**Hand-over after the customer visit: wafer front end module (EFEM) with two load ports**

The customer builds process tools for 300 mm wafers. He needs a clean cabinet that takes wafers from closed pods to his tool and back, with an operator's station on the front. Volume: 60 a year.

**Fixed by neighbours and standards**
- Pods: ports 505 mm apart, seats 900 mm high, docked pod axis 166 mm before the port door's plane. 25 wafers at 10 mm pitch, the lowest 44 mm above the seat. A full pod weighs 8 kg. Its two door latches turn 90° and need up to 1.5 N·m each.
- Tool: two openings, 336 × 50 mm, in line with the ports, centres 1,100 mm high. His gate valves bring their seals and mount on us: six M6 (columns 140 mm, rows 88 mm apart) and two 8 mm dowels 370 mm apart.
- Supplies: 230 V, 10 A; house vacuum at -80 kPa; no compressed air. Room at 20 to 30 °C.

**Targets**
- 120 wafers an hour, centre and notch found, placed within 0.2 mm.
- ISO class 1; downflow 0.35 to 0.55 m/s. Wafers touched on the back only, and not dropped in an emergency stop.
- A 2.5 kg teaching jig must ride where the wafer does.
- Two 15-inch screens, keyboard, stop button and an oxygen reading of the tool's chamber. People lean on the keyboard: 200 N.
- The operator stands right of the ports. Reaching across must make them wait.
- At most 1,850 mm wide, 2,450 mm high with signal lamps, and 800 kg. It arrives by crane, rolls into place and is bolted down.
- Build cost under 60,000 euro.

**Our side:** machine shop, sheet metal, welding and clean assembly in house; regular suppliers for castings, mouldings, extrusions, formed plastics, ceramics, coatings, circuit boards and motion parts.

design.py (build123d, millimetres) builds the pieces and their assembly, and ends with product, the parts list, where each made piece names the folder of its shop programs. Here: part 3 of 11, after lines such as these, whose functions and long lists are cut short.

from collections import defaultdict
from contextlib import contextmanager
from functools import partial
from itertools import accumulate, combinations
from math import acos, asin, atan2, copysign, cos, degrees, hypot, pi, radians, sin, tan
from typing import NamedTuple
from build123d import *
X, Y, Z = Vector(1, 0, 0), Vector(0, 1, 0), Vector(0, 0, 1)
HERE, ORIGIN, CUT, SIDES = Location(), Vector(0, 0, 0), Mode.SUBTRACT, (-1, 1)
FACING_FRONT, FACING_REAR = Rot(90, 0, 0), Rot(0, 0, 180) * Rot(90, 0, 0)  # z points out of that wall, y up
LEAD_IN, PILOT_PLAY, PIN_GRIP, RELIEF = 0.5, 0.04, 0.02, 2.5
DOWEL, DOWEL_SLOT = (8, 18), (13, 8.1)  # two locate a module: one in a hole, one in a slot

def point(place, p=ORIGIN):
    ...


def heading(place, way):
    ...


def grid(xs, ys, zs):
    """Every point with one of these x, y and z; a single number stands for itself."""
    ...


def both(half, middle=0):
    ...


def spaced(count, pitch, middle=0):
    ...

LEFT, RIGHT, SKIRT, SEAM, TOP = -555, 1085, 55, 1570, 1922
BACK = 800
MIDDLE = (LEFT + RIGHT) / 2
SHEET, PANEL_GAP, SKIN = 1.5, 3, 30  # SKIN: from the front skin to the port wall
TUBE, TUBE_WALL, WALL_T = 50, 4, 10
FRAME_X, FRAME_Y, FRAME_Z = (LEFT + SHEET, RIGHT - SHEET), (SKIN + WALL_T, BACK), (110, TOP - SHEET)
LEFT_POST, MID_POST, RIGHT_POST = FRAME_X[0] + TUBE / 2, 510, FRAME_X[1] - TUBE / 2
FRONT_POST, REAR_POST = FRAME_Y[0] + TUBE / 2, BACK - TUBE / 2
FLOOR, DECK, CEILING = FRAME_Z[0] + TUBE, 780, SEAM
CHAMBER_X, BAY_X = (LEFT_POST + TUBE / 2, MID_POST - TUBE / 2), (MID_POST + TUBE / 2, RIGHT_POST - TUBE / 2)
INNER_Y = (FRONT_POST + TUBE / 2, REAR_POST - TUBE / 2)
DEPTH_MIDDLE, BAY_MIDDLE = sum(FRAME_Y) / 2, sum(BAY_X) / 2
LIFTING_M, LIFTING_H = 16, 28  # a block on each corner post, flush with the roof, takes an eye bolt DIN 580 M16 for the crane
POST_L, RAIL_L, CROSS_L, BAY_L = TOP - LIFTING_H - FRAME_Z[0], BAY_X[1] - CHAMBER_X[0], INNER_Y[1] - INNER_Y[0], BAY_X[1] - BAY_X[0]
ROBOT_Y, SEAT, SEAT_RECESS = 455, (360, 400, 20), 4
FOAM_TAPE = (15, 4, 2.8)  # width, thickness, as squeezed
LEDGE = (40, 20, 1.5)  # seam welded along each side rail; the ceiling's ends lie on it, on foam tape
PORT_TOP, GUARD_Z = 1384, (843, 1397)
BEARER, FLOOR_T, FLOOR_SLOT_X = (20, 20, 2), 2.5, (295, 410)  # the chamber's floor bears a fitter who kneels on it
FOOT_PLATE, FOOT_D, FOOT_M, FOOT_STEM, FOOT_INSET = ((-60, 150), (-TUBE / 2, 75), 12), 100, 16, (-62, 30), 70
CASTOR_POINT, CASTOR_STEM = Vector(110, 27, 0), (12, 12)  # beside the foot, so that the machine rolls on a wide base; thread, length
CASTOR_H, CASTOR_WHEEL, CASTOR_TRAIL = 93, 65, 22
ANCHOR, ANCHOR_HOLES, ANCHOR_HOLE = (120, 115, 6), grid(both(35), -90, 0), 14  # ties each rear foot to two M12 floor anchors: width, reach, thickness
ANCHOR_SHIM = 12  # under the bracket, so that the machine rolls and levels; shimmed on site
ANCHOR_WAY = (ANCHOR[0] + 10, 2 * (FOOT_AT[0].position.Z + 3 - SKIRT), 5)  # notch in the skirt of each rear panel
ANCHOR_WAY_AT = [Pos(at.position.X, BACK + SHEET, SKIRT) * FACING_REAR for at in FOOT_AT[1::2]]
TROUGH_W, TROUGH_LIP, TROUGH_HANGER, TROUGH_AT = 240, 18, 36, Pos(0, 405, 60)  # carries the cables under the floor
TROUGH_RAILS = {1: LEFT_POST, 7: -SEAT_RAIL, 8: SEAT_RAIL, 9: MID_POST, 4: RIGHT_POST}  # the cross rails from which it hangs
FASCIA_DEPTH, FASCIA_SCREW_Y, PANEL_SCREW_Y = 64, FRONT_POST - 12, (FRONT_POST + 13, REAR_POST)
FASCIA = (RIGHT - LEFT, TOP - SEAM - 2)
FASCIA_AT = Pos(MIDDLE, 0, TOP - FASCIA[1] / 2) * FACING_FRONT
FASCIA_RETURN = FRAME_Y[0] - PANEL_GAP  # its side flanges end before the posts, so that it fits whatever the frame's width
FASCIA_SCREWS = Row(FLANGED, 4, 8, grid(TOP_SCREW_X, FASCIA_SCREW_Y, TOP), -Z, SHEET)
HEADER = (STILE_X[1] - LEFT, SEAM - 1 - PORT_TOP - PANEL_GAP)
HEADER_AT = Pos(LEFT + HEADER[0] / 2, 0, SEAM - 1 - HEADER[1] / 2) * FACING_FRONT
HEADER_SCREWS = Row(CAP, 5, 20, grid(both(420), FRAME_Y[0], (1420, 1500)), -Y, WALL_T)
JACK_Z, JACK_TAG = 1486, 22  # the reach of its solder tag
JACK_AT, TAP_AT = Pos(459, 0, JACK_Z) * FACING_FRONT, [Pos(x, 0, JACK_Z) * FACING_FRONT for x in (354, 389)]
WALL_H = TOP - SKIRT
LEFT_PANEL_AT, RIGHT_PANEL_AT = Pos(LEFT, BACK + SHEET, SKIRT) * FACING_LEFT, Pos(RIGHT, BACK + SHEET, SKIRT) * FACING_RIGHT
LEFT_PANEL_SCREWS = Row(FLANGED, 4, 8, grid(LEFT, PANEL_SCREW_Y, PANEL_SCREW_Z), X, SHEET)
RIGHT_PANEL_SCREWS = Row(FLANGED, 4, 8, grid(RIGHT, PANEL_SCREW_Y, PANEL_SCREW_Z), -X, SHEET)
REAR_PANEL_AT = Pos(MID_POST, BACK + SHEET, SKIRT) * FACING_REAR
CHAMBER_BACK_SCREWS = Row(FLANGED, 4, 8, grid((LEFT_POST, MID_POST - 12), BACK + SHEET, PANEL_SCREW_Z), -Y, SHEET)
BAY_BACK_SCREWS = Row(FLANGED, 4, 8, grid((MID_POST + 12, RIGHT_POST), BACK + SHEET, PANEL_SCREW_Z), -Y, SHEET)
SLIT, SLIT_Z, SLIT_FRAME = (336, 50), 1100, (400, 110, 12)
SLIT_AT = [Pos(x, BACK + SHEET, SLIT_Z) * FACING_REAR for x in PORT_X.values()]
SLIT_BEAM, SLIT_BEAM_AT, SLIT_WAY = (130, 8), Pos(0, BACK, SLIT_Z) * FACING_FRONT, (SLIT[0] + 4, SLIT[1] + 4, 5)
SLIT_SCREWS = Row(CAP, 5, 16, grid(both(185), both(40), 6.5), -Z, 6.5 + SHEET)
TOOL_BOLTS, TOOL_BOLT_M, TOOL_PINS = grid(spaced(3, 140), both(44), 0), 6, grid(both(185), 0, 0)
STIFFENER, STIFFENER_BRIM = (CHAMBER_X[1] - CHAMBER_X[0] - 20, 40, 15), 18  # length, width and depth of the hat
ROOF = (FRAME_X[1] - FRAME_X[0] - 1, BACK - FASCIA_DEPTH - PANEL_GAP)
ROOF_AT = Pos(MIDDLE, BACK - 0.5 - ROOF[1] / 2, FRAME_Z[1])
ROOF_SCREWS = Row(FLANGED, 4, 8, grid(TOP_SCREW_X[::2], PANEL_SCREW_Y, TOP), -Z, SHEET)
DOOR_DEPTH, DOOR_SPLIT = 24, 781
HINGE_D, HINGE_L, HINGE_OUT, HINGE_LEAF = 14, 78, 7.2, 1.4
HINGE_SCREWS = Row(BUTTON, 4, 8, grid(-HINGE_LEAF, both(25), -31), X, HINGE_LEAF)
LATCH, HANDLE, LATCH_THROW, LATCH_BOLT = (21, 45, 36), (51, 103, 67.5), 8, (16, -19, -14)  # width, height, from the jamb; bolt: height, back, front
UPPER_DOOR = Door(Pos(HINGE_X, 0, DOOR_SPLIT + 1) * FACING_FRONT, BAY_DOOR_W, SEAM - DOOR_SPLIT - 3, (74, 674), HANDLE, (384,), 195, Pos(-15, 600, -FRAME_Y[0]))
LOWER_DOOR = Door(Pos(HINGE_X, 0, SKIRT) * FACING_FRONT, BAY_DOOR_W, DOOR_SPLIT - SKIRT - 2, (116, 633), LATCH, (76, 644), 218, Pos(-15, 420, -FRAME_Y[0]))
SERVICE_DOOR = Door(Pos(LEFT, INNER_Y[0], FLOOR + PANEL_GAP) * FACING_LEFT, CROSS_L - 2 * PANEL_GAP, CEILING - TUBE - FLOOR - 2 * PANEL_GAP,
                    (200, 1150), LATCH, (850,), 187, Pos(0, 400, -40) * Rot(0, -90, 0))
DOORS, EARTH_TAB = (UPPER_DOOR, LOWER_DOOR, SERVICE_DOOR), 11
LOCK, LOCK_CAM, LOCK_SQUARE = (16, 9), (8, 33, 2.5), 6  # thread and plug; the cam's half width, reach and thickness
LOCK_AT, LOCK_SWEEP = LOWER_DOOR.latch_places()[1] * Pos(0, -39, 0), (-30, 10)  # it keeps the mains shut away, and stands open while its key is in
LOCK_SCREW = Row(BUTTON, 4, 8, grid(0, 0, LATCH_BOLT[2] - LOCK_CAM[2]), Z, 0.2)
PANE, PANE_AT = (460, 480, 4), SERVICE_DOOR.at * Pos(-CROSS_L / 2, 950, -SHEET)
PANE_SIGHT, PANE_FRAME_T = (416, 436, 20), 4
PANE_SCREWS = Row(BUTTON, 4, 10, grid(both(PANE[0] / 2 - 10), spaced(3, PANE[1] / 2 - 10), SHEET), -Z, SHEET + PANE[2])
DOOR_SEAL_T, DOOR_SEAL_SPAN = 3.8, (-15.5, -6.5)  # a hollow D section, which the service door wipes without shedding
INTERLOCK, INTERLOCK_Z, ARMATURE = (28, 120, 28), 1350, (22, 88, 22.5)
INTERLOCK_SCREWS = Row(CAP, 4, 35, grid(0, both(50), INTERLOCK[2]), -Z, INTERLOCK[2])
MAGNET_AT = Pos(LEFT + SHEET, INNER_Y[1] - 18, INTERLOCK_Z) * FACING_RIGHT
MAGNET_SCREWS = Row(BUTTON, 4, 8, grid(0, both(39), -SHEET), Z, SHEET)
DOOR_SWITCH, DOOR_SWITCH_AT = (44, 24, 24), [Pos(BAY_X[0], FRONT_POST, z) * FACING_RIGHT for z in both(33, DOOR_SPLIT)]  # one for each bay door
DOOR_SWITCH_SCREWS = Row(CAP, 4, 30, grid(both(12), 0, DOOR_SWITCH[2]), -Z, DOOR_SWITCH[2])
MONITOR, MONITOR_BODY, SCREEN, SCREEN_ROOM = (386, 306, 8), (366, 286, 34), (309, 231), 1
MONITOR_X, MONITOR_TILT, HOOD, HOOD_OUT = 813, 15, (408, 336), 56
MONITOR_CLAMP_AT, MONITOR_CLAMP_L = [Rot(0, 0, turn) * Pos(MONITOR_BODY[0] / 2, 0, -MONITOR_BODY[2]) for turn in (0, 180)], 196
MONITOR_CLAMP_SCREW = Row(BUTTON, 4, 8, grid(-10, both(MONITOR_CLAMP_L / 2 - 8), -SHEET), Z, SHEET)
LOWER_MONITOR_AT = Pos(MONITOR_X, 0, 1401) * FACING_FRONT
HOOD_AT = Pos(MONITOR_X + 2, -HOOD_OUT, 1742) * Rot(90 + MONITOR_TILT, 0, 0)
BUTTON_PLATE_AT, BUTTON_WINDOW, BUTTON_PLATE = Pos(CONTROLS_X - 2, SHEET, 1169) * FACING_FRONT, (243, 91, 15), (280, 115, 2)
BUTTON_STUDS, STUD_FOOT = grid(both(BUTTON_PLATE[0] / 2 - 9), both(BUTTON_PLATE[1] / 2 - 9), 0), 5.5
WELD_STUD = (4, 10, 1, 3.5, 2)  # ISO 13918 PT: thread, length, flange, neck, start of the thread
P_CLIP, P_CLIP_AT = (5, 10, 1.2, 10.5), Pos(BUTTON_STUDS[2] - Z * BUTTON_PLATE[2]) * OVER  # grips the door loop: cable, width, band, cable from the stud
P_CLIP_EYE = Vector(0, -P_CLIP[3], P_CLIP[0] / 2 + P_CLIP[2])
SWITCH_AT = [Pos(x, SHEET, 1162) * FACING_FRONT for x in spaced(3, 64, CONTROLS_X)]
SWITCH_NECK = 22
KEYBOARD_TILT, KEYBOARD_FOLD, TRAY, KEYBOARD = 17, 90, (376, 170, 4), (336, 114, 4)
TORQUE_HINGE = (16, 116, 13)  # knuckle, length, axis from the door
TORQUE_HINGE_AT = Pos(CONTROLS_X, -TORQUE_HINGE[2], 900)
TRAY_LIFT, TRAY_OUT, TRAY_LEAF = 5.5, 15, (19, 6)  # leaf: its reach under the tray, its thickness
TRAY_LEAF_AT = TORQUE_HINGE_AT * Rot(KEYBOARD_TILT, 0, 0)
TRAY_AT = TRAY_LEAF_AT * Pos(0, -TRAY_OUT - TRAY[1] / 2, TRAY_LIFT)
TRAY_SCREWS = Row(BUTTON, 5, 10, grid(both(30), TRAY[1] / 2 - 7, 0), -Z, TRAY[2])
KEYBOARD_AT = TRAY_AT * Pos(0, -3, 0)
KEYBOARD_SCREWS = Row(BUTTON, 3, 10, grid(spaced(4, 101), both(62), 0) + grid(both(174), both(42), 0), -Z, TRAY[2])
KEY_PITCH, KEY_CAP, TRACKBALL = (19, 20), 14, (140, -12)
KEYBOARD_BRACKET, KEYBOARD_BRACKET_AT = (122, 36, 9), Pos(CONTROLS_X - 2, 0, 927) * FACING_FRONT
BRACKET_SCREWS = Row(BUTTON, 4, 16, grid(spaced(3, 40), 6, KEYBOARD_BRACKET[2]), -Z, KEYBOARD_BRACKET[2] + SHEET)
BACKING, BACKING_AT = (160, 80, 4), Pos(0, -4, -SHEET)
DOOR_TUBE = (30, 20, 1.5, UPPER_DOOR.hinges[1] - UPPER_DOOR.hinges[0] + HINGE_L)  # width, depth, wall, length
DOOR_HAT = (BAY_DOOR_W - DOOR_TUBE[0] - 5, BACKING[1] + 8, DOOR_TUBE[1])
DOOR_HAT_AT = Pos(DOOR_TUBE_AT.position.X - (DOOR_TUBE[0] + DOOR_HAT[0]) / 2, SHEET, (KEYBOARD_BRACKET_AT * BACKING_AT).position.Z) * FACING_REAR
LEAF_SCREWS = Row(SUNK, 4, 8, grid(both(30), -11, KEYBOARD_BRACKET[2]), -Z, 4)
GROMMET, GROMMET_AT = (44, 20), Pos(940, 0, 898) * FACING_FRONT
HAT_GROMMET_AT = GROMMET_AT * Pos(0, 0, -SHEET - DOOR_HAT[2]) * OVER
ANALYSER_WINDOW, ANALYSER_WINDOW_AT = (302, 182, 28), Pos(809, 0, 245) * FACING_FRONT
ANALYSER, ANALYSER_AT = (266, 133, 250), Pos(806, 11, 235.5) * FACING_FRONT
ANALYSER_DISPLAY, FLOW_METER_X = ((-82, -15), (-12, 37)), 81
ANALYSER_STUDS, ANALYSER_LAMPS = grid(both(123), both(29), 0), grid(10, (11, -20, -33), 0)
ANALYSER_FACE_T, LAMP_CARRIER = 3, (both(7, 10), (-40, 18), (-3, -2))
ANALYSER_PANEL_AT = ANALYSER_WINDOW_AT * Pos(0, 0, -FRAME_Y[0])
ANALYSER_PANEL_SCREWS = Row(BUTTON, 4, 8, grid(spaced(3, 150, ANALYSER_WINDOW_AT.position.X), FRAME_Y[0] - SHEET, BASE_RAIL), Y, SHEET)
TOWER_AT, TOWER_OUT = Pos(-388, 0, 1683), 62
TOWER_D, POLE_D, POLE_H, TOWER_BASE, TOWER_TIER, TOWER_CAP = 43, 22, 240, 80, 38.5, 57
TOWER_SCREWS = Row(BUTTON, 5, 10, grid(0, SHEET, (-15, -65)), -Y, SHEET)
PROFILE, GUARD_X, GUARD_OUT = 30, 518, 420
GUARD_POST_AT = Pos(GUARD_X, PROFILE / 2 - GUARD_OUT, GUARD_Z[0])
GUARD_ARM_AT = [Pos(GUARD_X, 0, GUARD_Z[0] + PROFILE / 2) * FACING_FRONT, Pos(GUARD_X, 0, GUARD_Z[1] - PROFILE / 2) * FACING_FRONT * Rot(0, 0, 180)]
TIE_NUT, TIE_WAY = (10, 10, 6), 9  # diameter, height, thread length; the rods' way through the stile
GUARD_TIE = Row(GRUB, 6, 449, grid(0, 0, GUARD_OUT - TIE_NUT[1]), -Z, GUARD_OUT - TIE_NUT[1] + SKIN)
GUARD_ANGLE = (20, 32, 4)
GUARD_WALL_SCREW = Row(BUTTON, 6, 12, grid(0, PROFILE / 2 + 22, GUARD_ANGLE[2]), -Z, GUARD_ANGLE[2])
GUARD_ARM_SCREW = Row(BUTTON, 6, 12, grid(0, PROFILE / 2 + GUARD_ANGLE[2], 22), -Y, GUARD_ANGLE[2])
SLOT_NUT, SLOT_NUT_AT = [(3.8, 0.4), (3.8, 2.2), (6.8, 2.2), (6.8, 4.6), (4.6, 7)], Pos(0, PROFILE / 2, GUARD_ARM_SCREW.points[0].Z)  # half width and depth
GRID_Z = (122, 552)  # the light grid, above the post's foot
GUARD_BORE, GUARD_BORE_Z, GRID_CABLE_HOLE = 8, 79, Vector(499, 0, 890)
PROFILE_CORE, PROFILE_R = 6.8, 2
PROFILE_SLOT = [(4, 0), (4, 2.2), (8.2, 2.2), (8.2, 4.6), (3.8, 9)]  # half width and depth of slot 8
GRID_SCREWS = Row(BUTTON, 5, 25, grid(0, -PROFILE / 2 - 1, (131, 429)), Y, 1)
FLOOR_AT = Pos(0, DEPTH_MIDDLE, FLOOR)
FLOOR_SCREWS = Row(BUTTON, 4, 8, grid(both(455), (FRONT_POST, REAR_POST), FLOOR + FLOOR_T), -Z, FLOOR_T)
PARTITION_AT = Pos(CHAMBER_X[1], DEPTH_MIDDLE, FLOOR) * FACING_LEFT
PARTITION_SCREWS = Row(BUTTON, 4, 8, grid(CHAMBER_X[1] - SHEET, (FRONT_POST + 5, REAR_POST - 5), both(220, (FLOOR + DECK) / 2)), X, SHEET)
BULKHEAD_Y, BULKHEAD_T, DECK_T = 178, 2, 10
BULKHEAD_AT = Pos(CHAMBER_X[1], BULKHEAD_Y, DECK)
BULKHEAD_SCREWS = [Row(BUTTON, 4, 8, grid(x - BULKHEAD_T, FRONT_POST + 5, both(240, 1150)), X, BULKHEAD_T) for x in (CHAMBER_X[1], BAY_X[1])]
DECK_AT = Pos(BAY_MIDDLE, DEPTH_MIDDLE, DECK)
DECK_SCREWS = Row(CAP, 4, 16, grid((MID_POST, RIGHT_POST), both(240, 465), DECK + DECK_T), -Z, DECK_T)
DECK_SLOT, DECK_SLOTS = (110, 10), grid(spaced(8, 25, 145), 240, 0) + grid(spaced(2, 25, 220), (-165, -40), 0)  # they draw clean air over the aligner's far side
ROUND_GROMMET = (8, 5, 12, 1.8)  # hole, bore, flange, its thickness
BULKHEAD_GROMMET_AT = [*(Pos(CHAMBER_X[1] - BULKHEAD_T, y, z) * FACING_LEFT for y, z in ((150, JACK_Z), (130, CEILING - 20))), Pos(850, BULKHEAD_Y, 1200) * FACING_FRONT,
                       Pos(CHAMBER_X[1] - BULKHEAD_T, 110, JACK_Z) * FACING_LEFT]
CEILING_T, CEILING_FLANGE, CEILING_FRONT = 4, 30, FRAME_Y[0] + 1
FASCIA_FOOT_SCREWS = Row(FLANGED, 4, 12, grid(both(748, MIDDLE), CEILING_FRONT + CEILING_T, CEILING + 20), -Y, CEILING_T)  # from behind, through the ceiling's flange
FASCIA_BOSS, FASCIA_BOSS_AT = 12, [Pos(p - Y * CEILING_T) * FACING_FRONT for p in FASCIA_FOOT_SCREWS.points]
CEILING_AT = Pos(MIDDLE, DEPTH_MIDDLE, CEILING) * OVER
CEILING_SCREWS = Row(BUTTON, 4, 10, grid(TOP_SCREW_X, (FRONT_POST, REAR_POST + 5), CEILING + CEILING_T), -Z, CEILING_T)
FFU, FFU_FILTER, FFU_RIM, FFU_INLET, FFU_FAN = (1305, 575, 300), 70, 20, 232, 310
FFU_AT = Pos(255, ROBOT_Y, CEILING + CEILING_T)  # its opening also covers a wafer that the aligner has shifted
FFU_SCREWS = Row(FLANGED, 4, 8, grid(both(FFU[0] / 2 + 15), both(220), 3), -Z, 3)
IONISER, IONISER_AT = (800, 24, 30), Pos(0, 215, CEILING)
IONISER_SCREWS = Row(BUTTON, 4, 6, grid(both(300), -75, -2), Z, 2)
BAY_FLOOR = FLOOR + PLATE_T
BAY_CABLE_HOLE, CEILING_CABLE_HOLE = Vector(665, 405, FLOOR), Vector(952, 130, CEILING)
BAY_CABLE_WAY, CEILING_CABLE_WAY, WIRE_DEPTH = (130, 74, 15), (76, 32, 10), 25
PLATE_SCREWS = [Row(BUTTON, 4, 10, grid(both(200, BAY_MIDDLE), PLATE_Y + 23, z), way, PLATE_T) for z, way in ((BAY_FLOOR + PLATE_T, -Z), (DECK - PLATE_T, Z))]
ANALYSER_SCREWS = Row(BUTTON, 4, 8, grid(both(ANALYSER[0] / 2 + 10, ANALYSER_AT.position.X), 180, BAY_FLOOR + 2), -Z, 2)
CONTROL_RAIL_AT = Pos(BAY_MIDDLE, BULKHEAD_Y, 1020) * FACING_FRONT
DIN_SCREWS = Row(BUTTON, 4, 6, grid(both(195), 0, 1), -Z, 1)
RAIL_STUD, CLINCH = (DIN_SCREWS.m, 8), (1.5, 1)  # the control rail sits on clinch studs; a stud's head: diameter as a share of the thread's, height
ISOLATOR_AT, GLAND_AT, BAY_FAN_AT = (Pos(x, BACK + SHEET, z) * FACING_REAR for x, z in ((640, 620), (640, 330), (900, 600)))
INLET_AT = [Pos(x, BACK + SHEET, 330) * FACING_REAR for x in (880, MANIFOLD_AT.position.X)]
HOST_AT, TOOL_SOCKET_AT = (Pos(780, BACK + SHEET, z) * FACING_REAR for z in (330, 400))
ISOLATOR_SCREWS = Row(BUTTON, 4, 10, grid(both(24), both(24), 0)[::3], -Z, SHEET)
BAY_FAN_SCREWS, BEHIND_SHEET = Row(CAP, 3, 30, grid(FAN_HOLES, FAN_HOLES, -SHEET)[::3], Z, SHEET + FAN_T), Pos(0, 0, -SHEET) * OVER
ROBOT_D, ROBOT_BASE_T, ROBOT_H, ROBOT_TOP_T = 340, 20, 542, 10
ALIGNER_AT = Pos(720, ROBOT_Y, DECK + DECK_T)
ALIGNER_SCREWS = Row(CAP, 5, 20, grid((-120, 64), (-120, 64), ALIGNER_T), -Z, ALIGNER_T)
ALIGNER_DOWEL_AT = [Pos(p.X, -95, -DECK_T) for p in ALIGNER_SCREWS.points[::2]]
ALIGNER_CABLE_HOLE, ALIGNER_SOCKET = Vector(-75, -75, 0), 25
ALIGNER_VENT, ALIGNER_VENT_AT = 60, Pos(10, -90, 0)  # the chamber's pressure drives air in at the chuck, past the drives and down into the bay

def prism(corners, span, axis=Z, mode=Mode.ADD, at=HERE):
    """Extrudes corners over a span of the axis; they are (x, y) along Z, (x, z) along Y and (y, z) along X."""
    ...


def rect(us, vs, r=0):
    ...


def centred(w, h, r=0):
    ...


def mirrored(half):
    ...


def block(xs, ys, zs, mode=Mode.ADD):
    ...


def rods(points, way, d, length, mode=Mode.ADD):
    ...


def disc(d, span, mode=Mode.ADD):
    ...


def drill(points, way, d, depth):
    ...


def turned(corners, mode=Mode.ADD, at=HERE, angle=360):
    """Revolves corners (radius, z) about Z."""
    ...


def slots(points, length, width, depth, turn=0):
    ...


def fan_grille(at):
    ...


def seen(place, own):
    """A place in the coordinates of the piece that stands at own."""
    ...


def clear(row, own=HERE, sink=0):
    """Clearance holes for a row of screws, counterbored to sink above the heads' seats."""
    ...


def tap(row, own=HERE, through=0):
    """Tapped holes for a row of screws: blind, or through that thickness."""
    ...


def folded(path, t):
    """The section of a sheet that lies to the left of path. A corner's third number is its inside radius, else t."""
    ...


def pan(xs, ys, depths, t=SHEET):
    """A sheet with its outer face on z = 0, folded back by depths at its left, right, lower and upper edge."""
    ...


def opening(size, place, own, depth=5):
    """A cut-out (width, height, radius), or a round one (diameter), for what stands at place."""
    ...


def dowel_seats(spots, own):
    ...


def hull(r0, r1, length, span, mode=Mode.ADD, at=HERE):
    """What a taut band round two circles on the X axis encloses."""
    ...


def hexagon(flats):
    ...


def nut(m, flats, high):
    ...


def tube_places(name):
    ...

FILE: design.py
def make_cable_trough():
    high, xs, half = FRAME_Z[0] - TROUGH_AT.position.Z, list(TROUGH_RAILS.values()), TROUGH_HANGER / 2
    with BuildPart() as trough:
        prism(folded(mirrored([(-TROUGH_W / 2, high), (-TROUGH_W / 2, 0)]), SHEET), (xs[0] - half, xs[-1] + half), X)
        for left, right in zip(xs, xs[1:]):
            prism(rect((left + half, right - half), (TROUGH_LIP, 2 * high), 10), both(TROUGH_W), Y, CUT)
        slots(grid(spaced(11, 140, MIDDLE), spaced(5, 42), 0), 90, 10, 5)  # for air and cable ties
    return trough.part


def make_levelling_foot():
    floor = FOOT_PLATE[2] - FRAME_Z[0]
    with BuildPart() as foot:
        turned([(0, floor), (FOOT_D / 2, floor), (FOOT_D / 2, floor + 5, 2), (14, floor + 26), (0, floor + 26)])
        prism(hexagon(24), (floor + 26, FOOT_STEM[0]))
        disc(FOOT_M, FOOT_STEM)
    return foot.part


def make_foot_nut():
    return nut(FOOT_M, 24, 8)  # ISO 4035


def make_anchor_bracket():
    (width, reach, t), sole, step = ANCHOR, FOOT_PLATE[2] - FRAME_Z[0] + ANCHOR_SHIM, -FOOT_D / 2 - 2
    with BuildPart() as bracket:
        prism(folded([(-reach, sole), (step, sole), (step, -t), (TUBE / 2, -t)], t), both(width / 2), X)
        drill([ORIGIN], -Z, FOOT_M + 1, t)
        drill(ANCHOR_HOLES, -Z, ANCHOR_HOLE, -sole)
    return bracket.part


def make_castor_fork():
    axle = CASTOR_WHEEL / 2 - CASTOR_H
    with BuildPart() as fork:
        disc(CASTOR_STEM[0], (0, CASTOR_STEM[1]))
        prism(hexagon(46), (-6, 0))
        disc(58, (-18, -6))
        prism([(-24, -18), (CASTOR_TRAIL - 10, axle - 10, 8), (CASTOR_TRAIL + 12, axle - 10, 8), (26, -18)], both(21), X)
        block(both(17), both(60), (-CASTOR_H, -22), CUT)
        rods([Vector(-24, CASTOR_TRAIL, axle)], X, 12, 48)
    return fork.part


def make_castor_wheel():
    with BuildPart() as wheel:
        turned([(6.05, -16), (CASTOR_WHEEL / 2, -16, 4), (CASTOR_WHEEL / 2, 16, 4), (6.05, 16)])
    return wheel.part


# ---- Skin
def lifting_notches(own):
    for at in tube_places("Lifting block"):
        prism(centred(TUBE + 2 * PANEL_GAP, TUBE + 2 * PANEL_GAP), (0, LIFTING_H), mode=CUT, at=seen(at, own))


def make_fascia():
    with BuildPart() as fascia:
        pan(both(FASCIA[0] / 2), both(FASCIA[1] / 2), (FASCIA_RETURN, FASCIA_RETURN, FASCIA_RETURN, FASCIA_DEPTH))
        lifting_notches(FASCIA_AT)
        opening((MONITOR_BODY[0] + 14, MONITOR_BODY[1] + 6, 5), Pos(HOOD_AT.position.X, 0, HOOD_AT.position.Z) * FACING_FRONT, FASCIA_AT)
        opening(14, TOWER_AT * Pos(0, 0, -40) * FACING_FRONT, FASCIA_AT)
        for row in (FASCIA_SCREWS, TOWER_SCREWS.moved(TOWER_AT)):
            clear(row, FASCIA_AT)
    return fascia.part


def make_fascia_boss():
    with BuildPart() as boss:
        disc(FASCIA_BOSS, (0, CEILING_FRONT - SHEET))
        tap(FASCIA_FOOT_SCREWS, FASCIA_BOSS_AT[0])
    return boss.part


def make_monitor_hood():
    """A wedge that tilts the upper monitor down; its flanges run level back to the fascia."""
    lean, half_w, half_h, inset = radians(MONITOR_TILT), HOOD[0] / 2, HOOD[1] / 2, 2 * SHEET

    def on_fascia(y, z=0):
        reach = HOOD_OUT + y * sin(lean) + z * cos(lean)
        return (y - reach * sin(lean), z - reach * cos(lean))

    low, high = inset - half_h, half_h - 1.5 * inset
    with BuildPart() as hood:
        pan(both(half_w), (low, high), (2 * inset, 2 * inset, 0, 0))
        prism(folded([on_fascia(half_h), (half_h, 0), (-half_h, 0), on_fascia(-half_h)], SHEET), both(half_w - inset), X)
        cheek = [(low, -inset), (high, -inset), on_fascia(high, -inset), on_fascia(low, -inset)]
        for x in (-half_w, half_w - SHEET):
            prism(cheek, (x, x + SHEET), X)
        opening((MONITOR_BODY[0] + 1, MONITOR_BODY[1] + 1), HERE, HERE)
    return hood.part


def make_header():
    with BuildPart() as header:
        pan(both(HEADER[0] / 2), both(HEADER[1] / 2), [SKIN - 1] * 4)
        opening(SWITCH_NECK + 0.4, JACK_AT, HEADER_AT)
        for at in TAP_AT:
            opening(8.2, at, HEADER_AT)
        opening((PROFILE + 2 * PANEL_GAP,) * 2, GUARD_ARM_AT[1], HEADER_AT, FRAME_Y[0])  # clears the guard's upper arm
    return header.part


def make_header_boss():
    with BuildPart() as boss:
        disc(14, (0, SKIN - SHEET))
        disc(HEADER_SCREWS.m, (0, 14), CUT)
    return boss.part


def side_panel(hand, front, row, own):
    """hand: the way in which the panel runs forward from its rear edge."""
    rear = BACK + SHEET
    with BuildPart() as panel:
        pan(sorted((0, hand * (rear - front))), (0, WALL_H), (0, 0, 15, 0))
        if hand > 0:
            block((rear - FRAME_Y[0] - 1, rear), (SEAM - SKIRT, WALL_H), both(5), CUT)
            prism(rect((-CROSS_L, 0), (-PANEL_GAP, SERVICE_DOOR.h + PANEL_GAP)), both(5), mode=CUT, at=seen(SERVICE_DOOR.at, own))
        clear(row, own)
    return panel.part


def make_left_panel():
    return side_panel(1, SKIN + 1, LEFT_PANEL_SCREWS, LEFT_PANEL_AT)


def make_right_panel():
    return side_panel(-1, FRAME_Y[0] + 1, RIGHT_PANEL_SCREWS, RIGHT_PANEL_AT)


def make_chamber_back():
    with BuildPart() as panel:
        pan((1, MID_POST - FRAME_X[0] - 0.5), (PANEL_GAP, WALL_H), (0, 0, 0, 0))
        for at in SLIT_AT:
            opening(SLIT_WAY, at, REAR_PANEL_AT)
            clear(SLIT_SCREWS.moved(at), REAR_PANEL_AT)
        opening(ANCHOR_WAY, ANCHOR_WAY_AT[0], REAR_PANEL_AT)
        clear(CHAMBER_BACK_SCREWS, REAR_PANEL_AT)
    return panel.part


def hat(length, width, deep):
    prism(folded(mirrored([(-width / 2 - STIFFENER_BRIM, 0), (-width / 2, 0), (-width / 2, deep - SHEET)]), SHEET), both(length / 2), X)


def make_back_stiffener():
    with BuildPart() as stiffener:
        hat(*STIFFENER)
    return stiffener.part


def make_bay_back():
    with BuildPart() as panel:
        pan((MID_POST - FRAME_X[1] + 0.5, -1), (PANEL_GAP, WALL_H), (0, 0, 0, 0))
        for d, at in ((12, ISOLATOR_AT), (25.4, GLAND_AT), (SWITCH_NECK + 0.4, HOST_AT), *((12.4, at) for at in (*INLET_AT, TOOL_SOCKET_AT))):
            opening(d, at, REAR_PANEL_AT)
        opening(ANCHOR_WAY, ANCHOR_WAY_AT[1], REAR_PANEL_AT)
        fan_grille(seen(BAY_FAN_AT, REAR_PANEL_AT))
        for row in (BAY_BACK_SCREWS, ISOLATOR_SCREWS.moved(ISOLATOR_AT), BAY_FAN_SCREWS.moved(BAY_FAN_AT * BEHIND_SHEET)):
            clear(row, REAR_PANEL_AT)
    return panel.part


def make_slit_frame():
    with BuildPart() as frame:
        prism(centred(*SLIT_FRAME[:2], 8), (0, SLIT_FRAME[2]))
        prism(centred(SLIT[0] + 2, SLIT[1] + 2, 3.4), (0, SLIT_FRAME[2]), mode=CUT)  # the round corners clear the slit
        clear(SLIT_SCREWS, sink=SLIT_FRAME[2])
        drill(TOOL_BOLTS, Z, TOOL_BOLT_M, SLIT_FRAME[2])
        drill(TOOL_PINS, Z, DOWEL[0] + PIN_GRIP, SLIT_FRAME[2])
    return frame.part


def make_roof():
    fan = seen(FFU_AT, ROOF_AT).position
    with BuildPart() as roof:
        prism(centred(*ROOF), (0, SHEET))
        slots(grid(spaced(4, 160, fan.X), spaced(20, 20, fan.Y), 0), 145, 11, 5)
        lifting_notches(ROOF_AT)
        clear(ROOF_SCREWS, ROOF_AT)
    return roof.part


# ---- Doors
def door_pan(door):
    pan((-PANEL_GAP - door.w, -PANEL_GAP), (0, door.h), [DOOR_DEPTH] * 4)
    for at in door.latch_places():
        opening((door.latch[0] + 0.2, door.latch[1] + 0.2, door.latch[0] / 9), at, door.at)
        prism(rect(both(LATCH_BOLT[0] / 2 + 1), (-DOOR_DEPTH - 1, LATCH_BOLT[2] + 0.3)), (-door.latch[2], 0), X, CUT, seen(at, door.at))


def make_upper_door():
    own = UPPER_DOOR.at
    with BuildPart() as door:
        door_pan(UPPER_DOOR)
        opening((MONITOR_BODY[0] + 1, MONITOR_BODY[1] + 1), LOWER_MONITOR_AT, own)
        opening(BUTTON_WINDOW, BUTTON_PLATE_AT, own)
        opening((*GROMMET, 8), GROMMET_AT, own)
        clear(BRACKET_SCREWS.moved(KEYBOARD_BRACKET_AT), own)
    return door.part


def make_door_stiffener():
    with BuildPart() as stiffener:
        hat(*DOOR_HAT)
        opening((*GROMMET, 8), HAT_GROMMET_AT, DOOR_HAT_AT)
    return stiffener.part


def make_door_tube():
    w, deep, wall, length = DOOR_TUBE
    with BuildPart() as upright:
        prism(centred(w, deep, 1.5 * wall), (0, length))
        prism(centred(w - 2 * wall, deep - 2 * wall, 0.5 * wall), (0, length), mode=CUT)
    return upright.part


def make_lower_door():
    with BuildPart() as door:
        door_pan(LOWER_DOOR)
        opening(ANALYSER_WINDOW, ANALYSER_WINDOW_AT, LOWER_DOOR.at)
        opening(LOCK[0] + 0.4, LOCK_AT, LOWER_DOOR.at)
        prism(rect(LOCK_SWEEP, (-DOOR_DEPTH - 1, LATCH_BOLT[2] + 0.3)), (-LATCH[2], 0), X, CUT, seen(LOCK_AT, LOWER_DOOR.at))
    return door.part


def make_service_door():
    own = SERVICE_DOOR.at
    with BuildPart() as door:
        door_pan(SERVICE_DOOR)
        opening(PANE_SIGHT, PANE_AT, own)
        clear(PANE_SCREWS.moved(PANE_AT), own)
        clear(MAGNET_SCREWS.moved(MAGNET_AT), own)
    return door.part

def make_service_pane():
    with BuildPart() as pane:
        prism(centred(*PANE[:2], 6), (-PANE[2], 0))
        clear(PANE_SCREWS)
    return pane.part


def make_pane_frame():
    span = (-PANE[2] - PANE_FRAME_T, -PANE[2])
    with BuildPart() as frame:
        prism(centred(*PANE[:2], 6), span)
        prism(centred(*PANE_SIGHT), span, mode=CUT)
        tap(PANE_SCREWS, through=PANE_FRAME_T)
    return frame.part


def make_door_seal():
    """It runs from one hinge round the opening to the other."""
    t, (low, high), (first, second) = DOOR_SEAL_T, (-PANEL_GAP, SERVICE_DOOR.h + PANEL_GAP), SERVICE_DOOR.hinges
    with BuildPart() as tape:
        block((-CROSS_L, 0), (low, high), DOOR_SEAL_SPAN)
        block((t - CROSS_L, -t), (low + t, high - t), DOOR_SEAL_SPAN, CUT)
        block((-t, 0), (first - HINGE_L / 2 - 1, second + HINGE_L / 2 + 1), DOOR_SEAL_SPAN, CUT)
    return tape.part


def make_hinge_seal():
    first, second = SERVICE_DOOR.hinges
    with BuildPart() as tape:
        block((-DOOR_SEAL_T, 0), (first + HINGE_L / 2 + 1, second - HINGE_L / 2 - 1), DOOR_SEAL_SPAN)
    return tape.part


def knuckles(d, length, moving, at, swing=0):
    """Five knuckles along Z of at: three with the pin and two that turn. With a swing, a dog on the pin stops them."""
    step, play, pin, dog = length / 5, 0.1, d / 3, 60
    for k in range(5):
        low, own = k * step - length / 2, k % 2 == moving
        shift = play * moving if own else -play * moving
        rods([point(at, Z * (low + shift))], heading(at, Z), d if own else d + 0.3, step - 2 * shift, Mode.ADD if own else CUT)
    rods([point(at, Z * -length / 2)], heading(at, Z), pin + 0.06 * moving, length, CUT if moving else Mode.ADD)
    if swing and moving:
        turned(rect((pin / 3, 0.44 * d), both(1.3 * step + play)), CUT, at * Rot(0, 0, -swing), swing + dog)
    elif swing:
        turned(rect((pin / 3, 0.43 * d), both(1.3 * step)), at=at, angle=dog)


def door_hinge(xs, reach, moving):
    with BuildPart() as leaf:
        block(xs, both(HINGE_L / 2), (-reach, HINGE_OUT))
        knuckles(HINGE_D, HINGE_L, moving, Pos(0, 0, HINGE_OUT) * Rot(-90, 0, 0))
        if not moving:
            clear(HINGE_SCREWS)
    return leaf.part


def make_hinge_frame_leaf():
    return door_hinge((-HINGE_LEAF, 0), 37, False)


def make_hinge_door_leaf():
    return door_hinge((-PANEL_GAP, HINGE_LEAF - PANEL_GAP), DOOR_DEPTH, True)


def latch_well(size):
    return size[0] * 0.7, size[1] * 0.6


def latch_case(size):
    w, h, reach = size
    with BuildPart() as case:
        prism(centred(w, h, w / 9), (-SHEET, SHEET))
        prism(centred(w + 5, h + 8, 2), (1 - DOOR_DEPTH, -SHEET))
        prism(centred(*latch_well(size)), (LATCH_BOLT[1] - 0.05, SHEET), mode=CUT)
        block((-reach, 0), both(LATCH_BOLT[0] / 2 + 0.05), (LATCH_BOLT[1] - 0.05, LATCH_BOLT[2] + 0.05), CUT)
    return case.part


def latch_slider(size):
    w, h = latch_well(size)
    with BuildPart() as slider:
        block((-w / 2, w / 2 - LATCH_THROW), both(h / 2 - 0.05), (LATCH_BOLT[1], 1))
        block((PANEL_GAP - size[2] - LATCH_THROW, -w / 2), both(LATCH_BOLT[0] / 2), LATCH_BOLT[1:])
    return slider.part


def make_latch_case():
    return latch_case(LATCH)


def make_latch_slider():
    return latch_slider(LATCH)


def make_handle_case():
    return latch_case(HANDLE)


def make_handle_slider():
    return latch_slider(HANDLE)


def make_lock_barrel():
    (m, plug), end = LOCK, LATCH_BOLT[2] + 0.1
    with BuildPart() as barrel:
        turned([(0, end), (m / 2, end), (m / 2, 0), (m / 2 + 1.5, 0), (m / 2 + 1.5, 3, 1.5), (0, 3)])
        Hole(plug / 2 + 0.03)
        turned(rect((plug / 3, plug / 2 + 1.6), (-10.1, -3.9)), CUT, Rot(0, 0, -90), 120)
    return barrel.part


def make_lock_plug():
    d = LOCK[1]
    with BuildPart() as plug:
        disc(d, (LATCH_BOLT[2], 3))
        turned(rect((d / 3, d / 2 + 1.5), (-10, -4)), angle=30)  # stop
        prism(centred(LOCK_SQUARE, LOCK_SQUARE), (LOCK_SCREW.points[0].Z + LOCK_SCREW.grip, 0))
        prism(mirrored([(3, 3), (3, 7), (9, 10, 3), (9, 24, 6)]), both(1), X)  # key
        drill([Vector(-1, 0, 19)], X, 4, 2)
        tap(LOCK_SCREW)
    return plug.part


def make_lock_cam():
    r, reach, t = LOCK_CAM
    span = (LATCH_BOLT[2] - t, LATCH_BOLT[2])
    with BuildPart() as cam:
        hull(r, r, reach, span, at=Rot(0, 0, -90))
        prism(centred(LOCK_SQUARE, LOCK_SQUARE), span, mode=CUT)
    return cam.part


def make_lock_nut():
    return ring_nut(LOCK[0], 19)


def make_interlock_switch():
    with BuildPart() as switch:
        prism(centred(*INTERLOCK[:2], 3), (0, INTERLOCK[2]))
        clear(INTERLOCK_SCREWS)
    return switch.part


def make_interlock_magnet():
    with BuildPart() as magnet:
        prism(centred(*ARMATURE[:2], 3), (0, ARMATURE[2]))
        tap(MAGNET_SCREWS)
    return magnet.part


def make_door_switch():
    length, width, high = DOOR_SWITCH
    with BuildPart() as switch:
        prism(centred(length, width, 2), (0, high))
        rods([Z * 14], -X, 8, FRONT_POST - SHEET)  # plunger
        rods([Z * 14], -X, 14, length / 2 + 12)
        clear(DOOR_SWITCH_SCREWS)
    return switch.part


def make_earth_tab():
    with BuildPart() as tab:
        disc(8, (0, 2))
        prism(centred(6.3, 0.8), (0, EARTH_TAB))
    return tab.part


# ---- Controls
def make_monitor_case():
    with BuildPart() as case:
        prism(centred(*MONITOR[:2], 4), (0, MONITOR[2]))
        chamfer(case.edges().group_by(Axis.Z)[-1], 1.5)
        prism(centred(*MONITOR_BODY[:2]), (-MONITOR_BODY[2], 0))
        prism(centred(*(side + 2 * SCREEN_ROOM for side in SCREEN)), (MONITOR[2] - 3, MONITOR[2]), mode=CUT)
        for at in MONITOR_CLAMP_AT:
            tap(MONITOR_CLAMP_SCREW.moved(at))
    return case.part


def make_monitor_screen():
    with BuildPart() as screen:
        prism(centred(*SCREEN), (MONITOR[2] - 3, MONITOR[2] - 0.5))
    return screen.part


def make_monitor_clamp():
    with BuildPart() as clamp:
        prism(folded([(-18, 0), (2, 0), (2, MONITOR_BODY[2] - SHEET)][::-1], SHEET), both(MONITOR_CLAMP_L / 2), Y)
        clear(MONITOR_CLAMP_SCREW)
    return clamp.part


def make_button_plate():
    with BuildPart() as plate:
        prism(centred(*BUTTON_PLATE[:2], 4), (-BUTTON_PLATE[2], 0))
        drill(BUTTON_STUDS, -Z, STUD_FOOT + 0.5, BUTTON_PLATE[2])
        for at in SWITCH_AT:
            opening(SWITCH_NECK + 0.4, at, BUTTON_PLATE_AT)
    return plate.part


def make_switch_bezel():
    with BuildPart() as bezel:
        turned([(0, -14), (SWITCH_NECK / 2, -14), (SWITCH_NECK / 2, 0), (15, 0), (15, 9, 1.5), (12.5, 9), (12.5, 4), (0, 4)])
    return bezel.part


def make_selector_bezel():
    return make_switch_bezel()


def make_stop_shroud():
    with BuildPart() as shroud:
        turned([(0, -14), (SWITCH_NECK / 2, -14), (SWITCH_NECK / 2, 0), (25, 0), (25, 26, 1), (22, 26), (22, 4), (0, 4)])
        prism(rect(both(12), (22.5, 33), 2), (0, 22))
        prism(rect(both(4), (-36, -22.5), 2), (18, 24))
    return shroud.part


def make_stop_mushroom():
    with BuildPart() as head:
        turned([(0, 4), (9, 4), (9, 14), (16, 14), (16, 24, 5), (0, 25)])
    return head.part


def make_reset_cap():
    with BuildPart() as cap:
        turned([(0, 4), (12.4, 4), (12.4, 9.2), (14, 9.2), (14, 14, 2), (0, 14)])
    return cap.part


def make_selector_knob():
    with BuildPart() as knob:
        disc(24.8, (4, 12))
        prism(centred(7, 30, 3), (12, 26), at=Rot(0, 0, -45))
    return knob.part


def make_cable_clamp():
    d, w, band, offset = P_CLIP
    with BuildPart() as clip:
        prism([(-w / 2, -offset), (w / 2, -offset), (w / 2, w / 2, 4), (-w / 2, w / 2, 4)], (0, 2 * band))
        rods([P_CLIP_EYE - X * w / 2], X, d + 2 * band, w)
        drill([P_CLIP_EYE - X * w / 2], X, d, w)
        disc(WELD_STUD[0] + 0.4, (0, 2 * band), CUT)
    return clip.part


def make_contact_block():
    with BuildPart() as contacts:
        disc(30, (-10, 0))
        prism(centred(30, 40, 2), (-45, -10))
        disc(SWITCH_NECK, (-14, 0), CUT)
    return contacts.part


def make_keyboard_bracket():
    w, h, t = KEYBOARD_BRACKET
    with BuildPart() as bracket:
        prism(centred(w, h, 4), (0, t))
        block(both(w), (-h, -4.5), (0, t - LEAF_SCREWS.grip), CUT)
        clear(BRACKET_SCREWS)
        clear(LEAF_SCREWS)
    return bracket.part


def make_bracket_backing():
    with BuildPart() as plate:
        prism(centred(*BACKING[:2], 6), (-BACKING[2], 0))
        tap(BRACKET_SCREWS, BACKING_AT, through=BACKING[2])
    return plate.part


def make_torque_hinge_door_leaf():
    d, length, out = TORQUE_HINGE
    t = KEYBOARD_BRACKET[2] - LEAF_SCREWS.grip
    with BuildPart() as leaf:
        prism([(0, -3), (out, -3), (out, 22), (out - t, 22), (out - t, 3), (0, 3)], both(length / 2), X)
        knuckles(d, length, False, Rot(0, -90, 0), KEYBOARD_FOLD)
        tap(LEAF_SCREWS.moved(KEYBOARD_BRACKET_AT), TORQUE_HINGE_AT, through=t)
    return leaf.part


def make_torque_hinge_tray_leaf():
    d, length, _ = TORQUE_HINGE
    top, (under, t) = TRAY_LIFT - TRAY[2], TRAY_LEAF
    with BuildPart() as leaf:
        block(both(length / 2), (-TRAY_OUT - under, 0), (top - t, top))
        knuckles(d, length, True, Rot(-KEYBOARD_TILT, 0, 0) * Rot(0, -90, 0), KEYBOARD_FOLD)
        tap(TRAY_SCREWS.moved(TRAY_AT), TRAY_LEAF_AT, through=t)
    return leaf.part


def make_keyboard_tray():
    with BuildPart() as tray:
        prism(centred(*TRAY[:2], 6), (-TRAY[2], 0))
        opening((KEYBOARD[0] + 1, KEYBOARD[1] + 1, 5), KEYBOARD_AT, TRAY_AT)
        clear(TRAY_SCREWS)
        clear(KEYBOARD_SCREWS.moved(KEYBOARD_AT), TRAY_AT)
    return tray.part


def make_keyboard():
    top, rows, columns = KEYBOARD[2], spaced(5, KEY_PITCH[1], 3), spaced(14, KEY_PITCH[0], -28)
    keys = grid(columns[:-1], rows[1:], 0) + grid(columns[:3] + columns[-5:], rows[0], 0) + grid(columns[-1], rows[-1], 0) + grid(both(10.5, TRACKBALL[0]), rows[-1], 0)
    with BuildPart() as keyboard:
        prism(centred(*KEYBOARD[:2], 5), (-TRAY[2], top))
        prism(centred(KEYBOARD[0] + 24, KEYBOARD[1] + 22, 5), (-20, -TRAY[2]))
        with BuildSketch(Plane.XY.offset(top)):
            with Locations(*keys):
                RectangleRounded(KEY_CAP, KEY_CAP, 2)
            with Locations(((columns[3] + columns[8]) / 2, rows[0])):  # space bar
                RectangleRounded(5 * KEY_PITCH[0] + KEY_CAP, KEY_CAP, 2)
            with Locations((columns[-1], (rows[2] + rows[3]) / 2)):  # enter key
                RectangleRounded(KEY_CAP, KEY_PITCH[1] + KEY_CAP, 2)
        extrude(amount=2.5)
        turned([(14, top), (20, top), (18, top + 3), (14, top + 3)], at=Pos(*TRACKBALL))
        with Locations((*TRACKBALL, top - 2)):
            Sphere(12.5)
        tap(KEYBOARD_SCREWS)
    return keyboard.part


def make_cable_grommet():
    w, h = GROMMET
    with BuildPart() as grommet:
        prism(centred(w + 7, h + 7, 11.5), (0, 2.5))
        prism(centred(w, h, 8), (-SHEET, 0))
        prism(centred(w + 1.2, h + 1.2, 8.6), (-2 * SHEET, -SHEET))
        disc(6, both(5), CUT)
    return grommet.part


def studs(points, d, high):
    """Round heads that stand out of the analyser's face."""
    for p in points:
        turned([(0, -ANALYSER_FACE_T), (d / 2, -ANALYSER_FACE_T), (d / 2, high, d / 5), (0, high)], at=Pos(p))


def make_analyser_case():
    w, h, deep = ANALYSER
    floor = BAY_FLOOR - ANALYSER_AT.position.Z
    with BuildPart() as case:
        prism(centred(w, h, 2), (-deep, -ANALYSER_FACE_T))
        block(both(w / 2), (floor, 0), (-deep, -90))
        block(both(w / 2 + 20), (floor, floor + ANALYSER_SCREWS.grip), (-deep, -90))
        studs(ANALYSER_STUDS, 7, 3)
        studs([Vector(FLOW_METER_X, -35)], 15, 22)  # needle valve
        clear(ANALYSER_SCREWS, ANALYSER_AT)
    return case.part


def make_analyser_lamp():
    with BuildPart() as lamps:
        block(*LAMP_CARRIER)
        studs(ANALYSER_LAMPS, 10, 3)
    return lamps.part


def make_analyser_display():
    with BuildPart() as display:
        prism(rect(*ANALYSER_DISPLAY), (-2, -0.3))
    return display.part


def make_analyser_face():
    with BuildPart() as face:
        prism(centred(*ANALYSER[:2], 2), (-ANALYSER_FACE_T, 0))
        prism(rect(*ANALYSER_DISPLAY), (-2, 0), mode=CUT)
        rods(grid(spaced(5, 16.5, -48), -33, 0) + grid(-48, both(11, -33), 0), Z, 9, 1)  # keys
        prism(rect(both(11, FLOW_METER_X), (-48, 24), 3), (0, 10))  # flow meter
        add([make_analyser_case(), make_analyser_lamp()], mode=CUT)
    return face.part


def make_analyser_panel():
    with BuildPart() as panel:
        prism(rect(both(170), (-125, 115), 5), (0, SHEET))
        opening((ANALYSER[0] + 2, ANALYSER[1] + 2, 2), ANALYSER_AT, ANALYSER_PANEL_AT, depth=40)
        clear(ANALYSER_PANEL_SCREWS, ANALYSER_PANEL_AT)
    return panel.part


def make_earth_jack():
    with BuildPart() as jack:
        turned([(0, -14), (SWITCH_NECK / 2, -14), (SWITCH_NECK / 2, 0), (16, 0), (16, 4, 1.5), (0, 4)])
        prism(centred(4, 0.8), (-JACK_TAG, 0))
    return jack.part


def make_earth_jack_cap():
    with BuildPart() as cap:
        turned([(0, 4), (9.5, 4), (9.5, 10, 2), (0, 10)])
        prism(rect(both(2.5), (-13, 0), 1), (7, 9))
        prism(folded([(5, 9), (31, 9, 1.2), (31, 4, 1.2), (12, 4)][::-1], 1), both(2.5), X, at=Rot(0, 0, 15))  # tether
    return cap.part


def ring_nut(d, flats):
    with BuildPart() as nut:
        prism(hexagon(flats), (-4, 0))
        Hole(d / 2)
    return nut.part


def make_jack_nut():
    return ring_nut(SWITCH_NECK, 27)


def make_pressure_tap():
    with BuildPart() as port:
        turned([(1.5, -14), (4, -14), (4, 0), (5.5, 0), (5, 1), (1.5, 1)])
    return port.part


def make_tap_nut():
    return ring_nut(8, 11)


def make_tower_bracket():
    half, high = 24, 82
    with BuildPart() as bracket:
        prism([(half, 0), (-half, 0), (-half, -TOWER_OUT - half, half - 0.5), (half, -TOWER_OUT - half, half - 0.5)], (-high, 0))
        prism([(-half, 0), (half, 0), (half, -high, half - 2), (-half, -high, half - 2)], (-100, 0), Y, Mode.INTERSECT)
        prism([(-20, -high), (-100, -high), (-100, -42)], both(half), X, CUT)
        drill([Y * -TOWER_OUT], -Z, POLE_D, 35)
        drill([Z * -40], -Y, 14, TOWER_OUT)
        drill([Vector(0, -TOWER_OUT - half, -9)], Y, 6, 4)
        drill([Vector(0, -100, -70)], Y, 12, 75)  # screw recess
        for s in SIDES:
            drill([Vector(s * half, -14, -8)], X * -s, 9, 4)
        tap(TOWER_SCREWS)
    return bracket.part


def make_tower_pole():
    with BuildPart() as pole:
        turned(rect((POLE_D / 2 - 1.5, POLE_D / 2), (-35, POLE_H)))
    return pole.part


def make_tower_base():
    with BuildPart() as base:
        turned([(0, 0), (TOWER_D / 2, 0, 5), (TOWER_D / 2, TOWER_BASE), (0, TOWER_BASE)])
    return base.part


def make_tower_tier():
    with BuildPart() as tier:
        turned([(0, 0), (TOWER_D / 2, 0, 1), (TOWER_D / 2, TOWER_TIER, 1), (0, TOWER_TIER)])
    return tier.part


def make_tower_cap():
    with BuildPart() as cap:
        turned([(0, 0), (TOWER_D / 2, 0), (TOWER_D / 2, TOWER_CAP, 5), (0, TOWER_CAP)])
    return cap.part


# ---- Guard
def slotted_profile(length):
    prism(centred(PROFILE, PROFILE, PROFILE_R), (0, length))
    for turn in range(0, 360, 90):
        prism(mirrored([(half, PROFILE / 2 - depth) for half, depth in PROFILE_SLOT]), (0, length), mode=CUT, at=Rot(0, 0, turn))
    disc(PROFILE_CORE, (0, length), CUT)


def make_guard_post():
    with BuildPart() as post:
        slotted_profile(GUARD_Z[1] - GUARD_Z[0])
        for at in GUARD_ARM_AT:
            clear(GUARD_TIE.moved(at), GUARD_POST_AT, sink=TIE_NUT[1])
        tap(GRID_SCREWS, through=PROFILE)
        drill([Vector(0, -PROFILE / 2, GUARD_BORE_Z)], Y, GUARD_BORE, PROFILE)
    return post.part


def make_guard_arm():
    with BuildPart() as arm:
        slotted_profile(GUARD_OUT - PROFILE)
    return arm.part


def make_tie_rod():
    with BuildPart() as rod:
        disc(GUARD_TIE.m, (-GUARD_TIE.length, TIE_NUT[2]))
        chamfer(rod.edges().filter_by(GeomType.CIRCLE), LEAD_IN)
    return rod.part


def make_tie_nut():
    d, high, threaded = TIE_NUT
    with BuildPart() as nut:
        turned([(0, 0), (d / 2, 0), (d / 2, high, 0.6), (0, high)])
        disc(GUARD_TIE.m, (0, threaded + 1), CUT)
        prism(hexagon(5), (0, high), mode=CUT)
    return nut.part


def make_slot_nut():
    with BuildPart() as nut:
        prism(mirrored([(half, -depth) for half, depth in SLOT_NUT]), both(10))
        drill([ORIGIN], -Y, GUARD_ARM_SCREW.m, PROFILE)
    return nut.part


def make_guard_angle():
    w, leg, t = GUARD_ANGLE
    edge = PROFILE / 2
    with BuildPart() as angle:
        prism([(edge, 0), (edge + leg, 0), (edge + leg, t), (edge + t, t, 3), (edge + t, leg), (edge, leg)], both(w / 2), X)
        clear(GUARD_WALL_SCREW)
        clear(GUARD_ARM_SCREW)
    return angle.part


def make_guard_cap():
    with BuildPart() as cap:
        prism(centred(PROFILE + 1, PROFILE + 1, 2), (0, 4))
        disc(PROFILE_CORE + 0.1, (-8, 0))  # its peg has crush ribs
    return cap.part


def make_light_grid():
    edge = PROFILE / 2
    with BuildPart() as bar:
        prism(rect((-edge - 16, -edge), (-edge - 1, edge - 4), 2), GRID_Z)
        prism(rect((-edge - 11, -edge - 6), (-edge - 1, -edge + 1)), (GRID_Z[0] + 50, GRID_Z[1] - 50), mode=CUT)
        for p in GRID_SCREWS.points:
            block((-edge - 4, 7), (-edge - 1, -edge), both(7, p.Z))
        clear(GRID_SCREWS)
    return bar.part


# ---- Chamber
def make_chamber_floor():
    robot = ROBOT_Y - DEPTH_MIDDLE
    with BuildPart() as floor:
        block((CHAMBER_X[0] + 1, CHAMBER_X[1] - 2), both(DEPTH_MIDDLE - FRAME_Y[0] - 1), (0, FLOOR_T))
        prism(rect(both(ROBOT_D / 2 + 4), both(ROBOT_D / 2 + 4, robot), 20), (0, FLOOR_T), mode=CUT)
        slots(grid([s * x for x in FLOOR_SLOT_X for s in SIDES], spaced(21, 30), 0) + grid(spaced(3, 115), spaced(6, 30, -235), 0), 100, 10, 5)
        clear(FLOOR_SCREWS, FLOOR_AT)
    return floor.part


def make_partition():
    with BuildPart() as wall:
        block(both(DEPTH_MIDDLE - FRAME_Y[0] - 1), (0, DECK - FLOOR - 0.5), (0, SHEET))
        clear(PARTITION_SCREWS, PARTITION_AT)
    return wall.part


def make_bulkhead():
    t, high, right, front = BULKHEAD_T, CEILING - DECK - 1, BAY_X[1] - CHAMBER_X[1], FRAME_Y[0] + 8 - BULKHEAD_Y
    with BuildPart() as wall:
        prism(folded([(right, front), (right, t), (-t, t), (-t, front)], t), (0, high))
        block((-t, right), (front, INNER_Y[0] + 1 - BULKHEAD_Y), (high - TUBE, high), CUT)
        block((right - LEDGE[0] - 1, right), (front, t), (high - FOAM_TAPE[2] - LEDGE[1], high), CUT)
        for at in BULKHEAD_GROMMET_AT:
            opening(ROUND_GROMMET[0], at, BULKHEAD_AT)
        for row in BULKHEAD_SCREWS:
            clear(row, BULKHEAD_AT)
        for p in DIN_SCREWS.points:
            opening(RAIL_STUD[0], CONTROL_RAIL_AT * Pos(p), BULKHEAD_AT)
    return wall.part


def make_deck():
    with BuildPart() as deck:
        prism(rect(both(BAY_L / 2 + TUBE - 0.5), (BULKHEAD_Y + BULKHEAD_T + 0.5 - DEPTH_MIDDLE, CROSS_L / 2 - 0.5), 3), (0, DECK_T))
        clear(DECK_SCREWS, DECK_AT)
        for row in (PLATE_SCREWS[1], ALIGNER_SCREWS.moved(ALIGNER_AT)):
            tap(row, DECK_AT, through=DECK_T)
        opening(ALIGNER_SOCKET + 5, ALIGNER_AT * Pos(ALIGNER_CABLE_HOLE), DECK_AT, depth=DECK_T)
        opening(ALIGNER_VENT, ALIGNER_AT * ALIGNER_VENT_AT, DECK_AT, depth=DECK_T)
        slots(DECK_SLOTS, *DECK_SLOT, DECK_T, 90)
        dowel_seats([ALIGNER_AT * at for at in ALIGNER_DOWEL_AT], DECK_AT)
    return deck.part


def make_ceiling():
    with BuildPart() as ceiling:
        pan(both(RAIL_L / 2 - PANEL_GAP), both(DEPTH_MIDDLE - CEILING_FRONT), [CEILING_FLANGE] * 4, CEILING_T)
        opening((FFU[0] - 2 * FFU_RIM, FFU[1] - 2 * FFU_RIM, FFU_RIM), FFU_AT, CEILING_AT)
        opening(CEILING_CABLE_WAY, Pos(CEILING_CABLE_HOLE), CEILING_AT)
        clear(CEILING_SCREWS, CEILING_AT)
        clear(FASCIA_FOOT_SCREWS, CEILING_AT)
        for row in (FFU_SCREWS.moved(FFU_AT), IONISER_SCREWS.moved(IONISER_AT)):
            tap(row, CEILING_AT, through=CEILING_T)
    return ceiling.part


def make_ceiling_seal():
    with BuildPart() as tape:
        prism(centred(FOAM_TAPE[0], CROSS_L), (0, FOAM_TAPE[1]))
    return tape.part
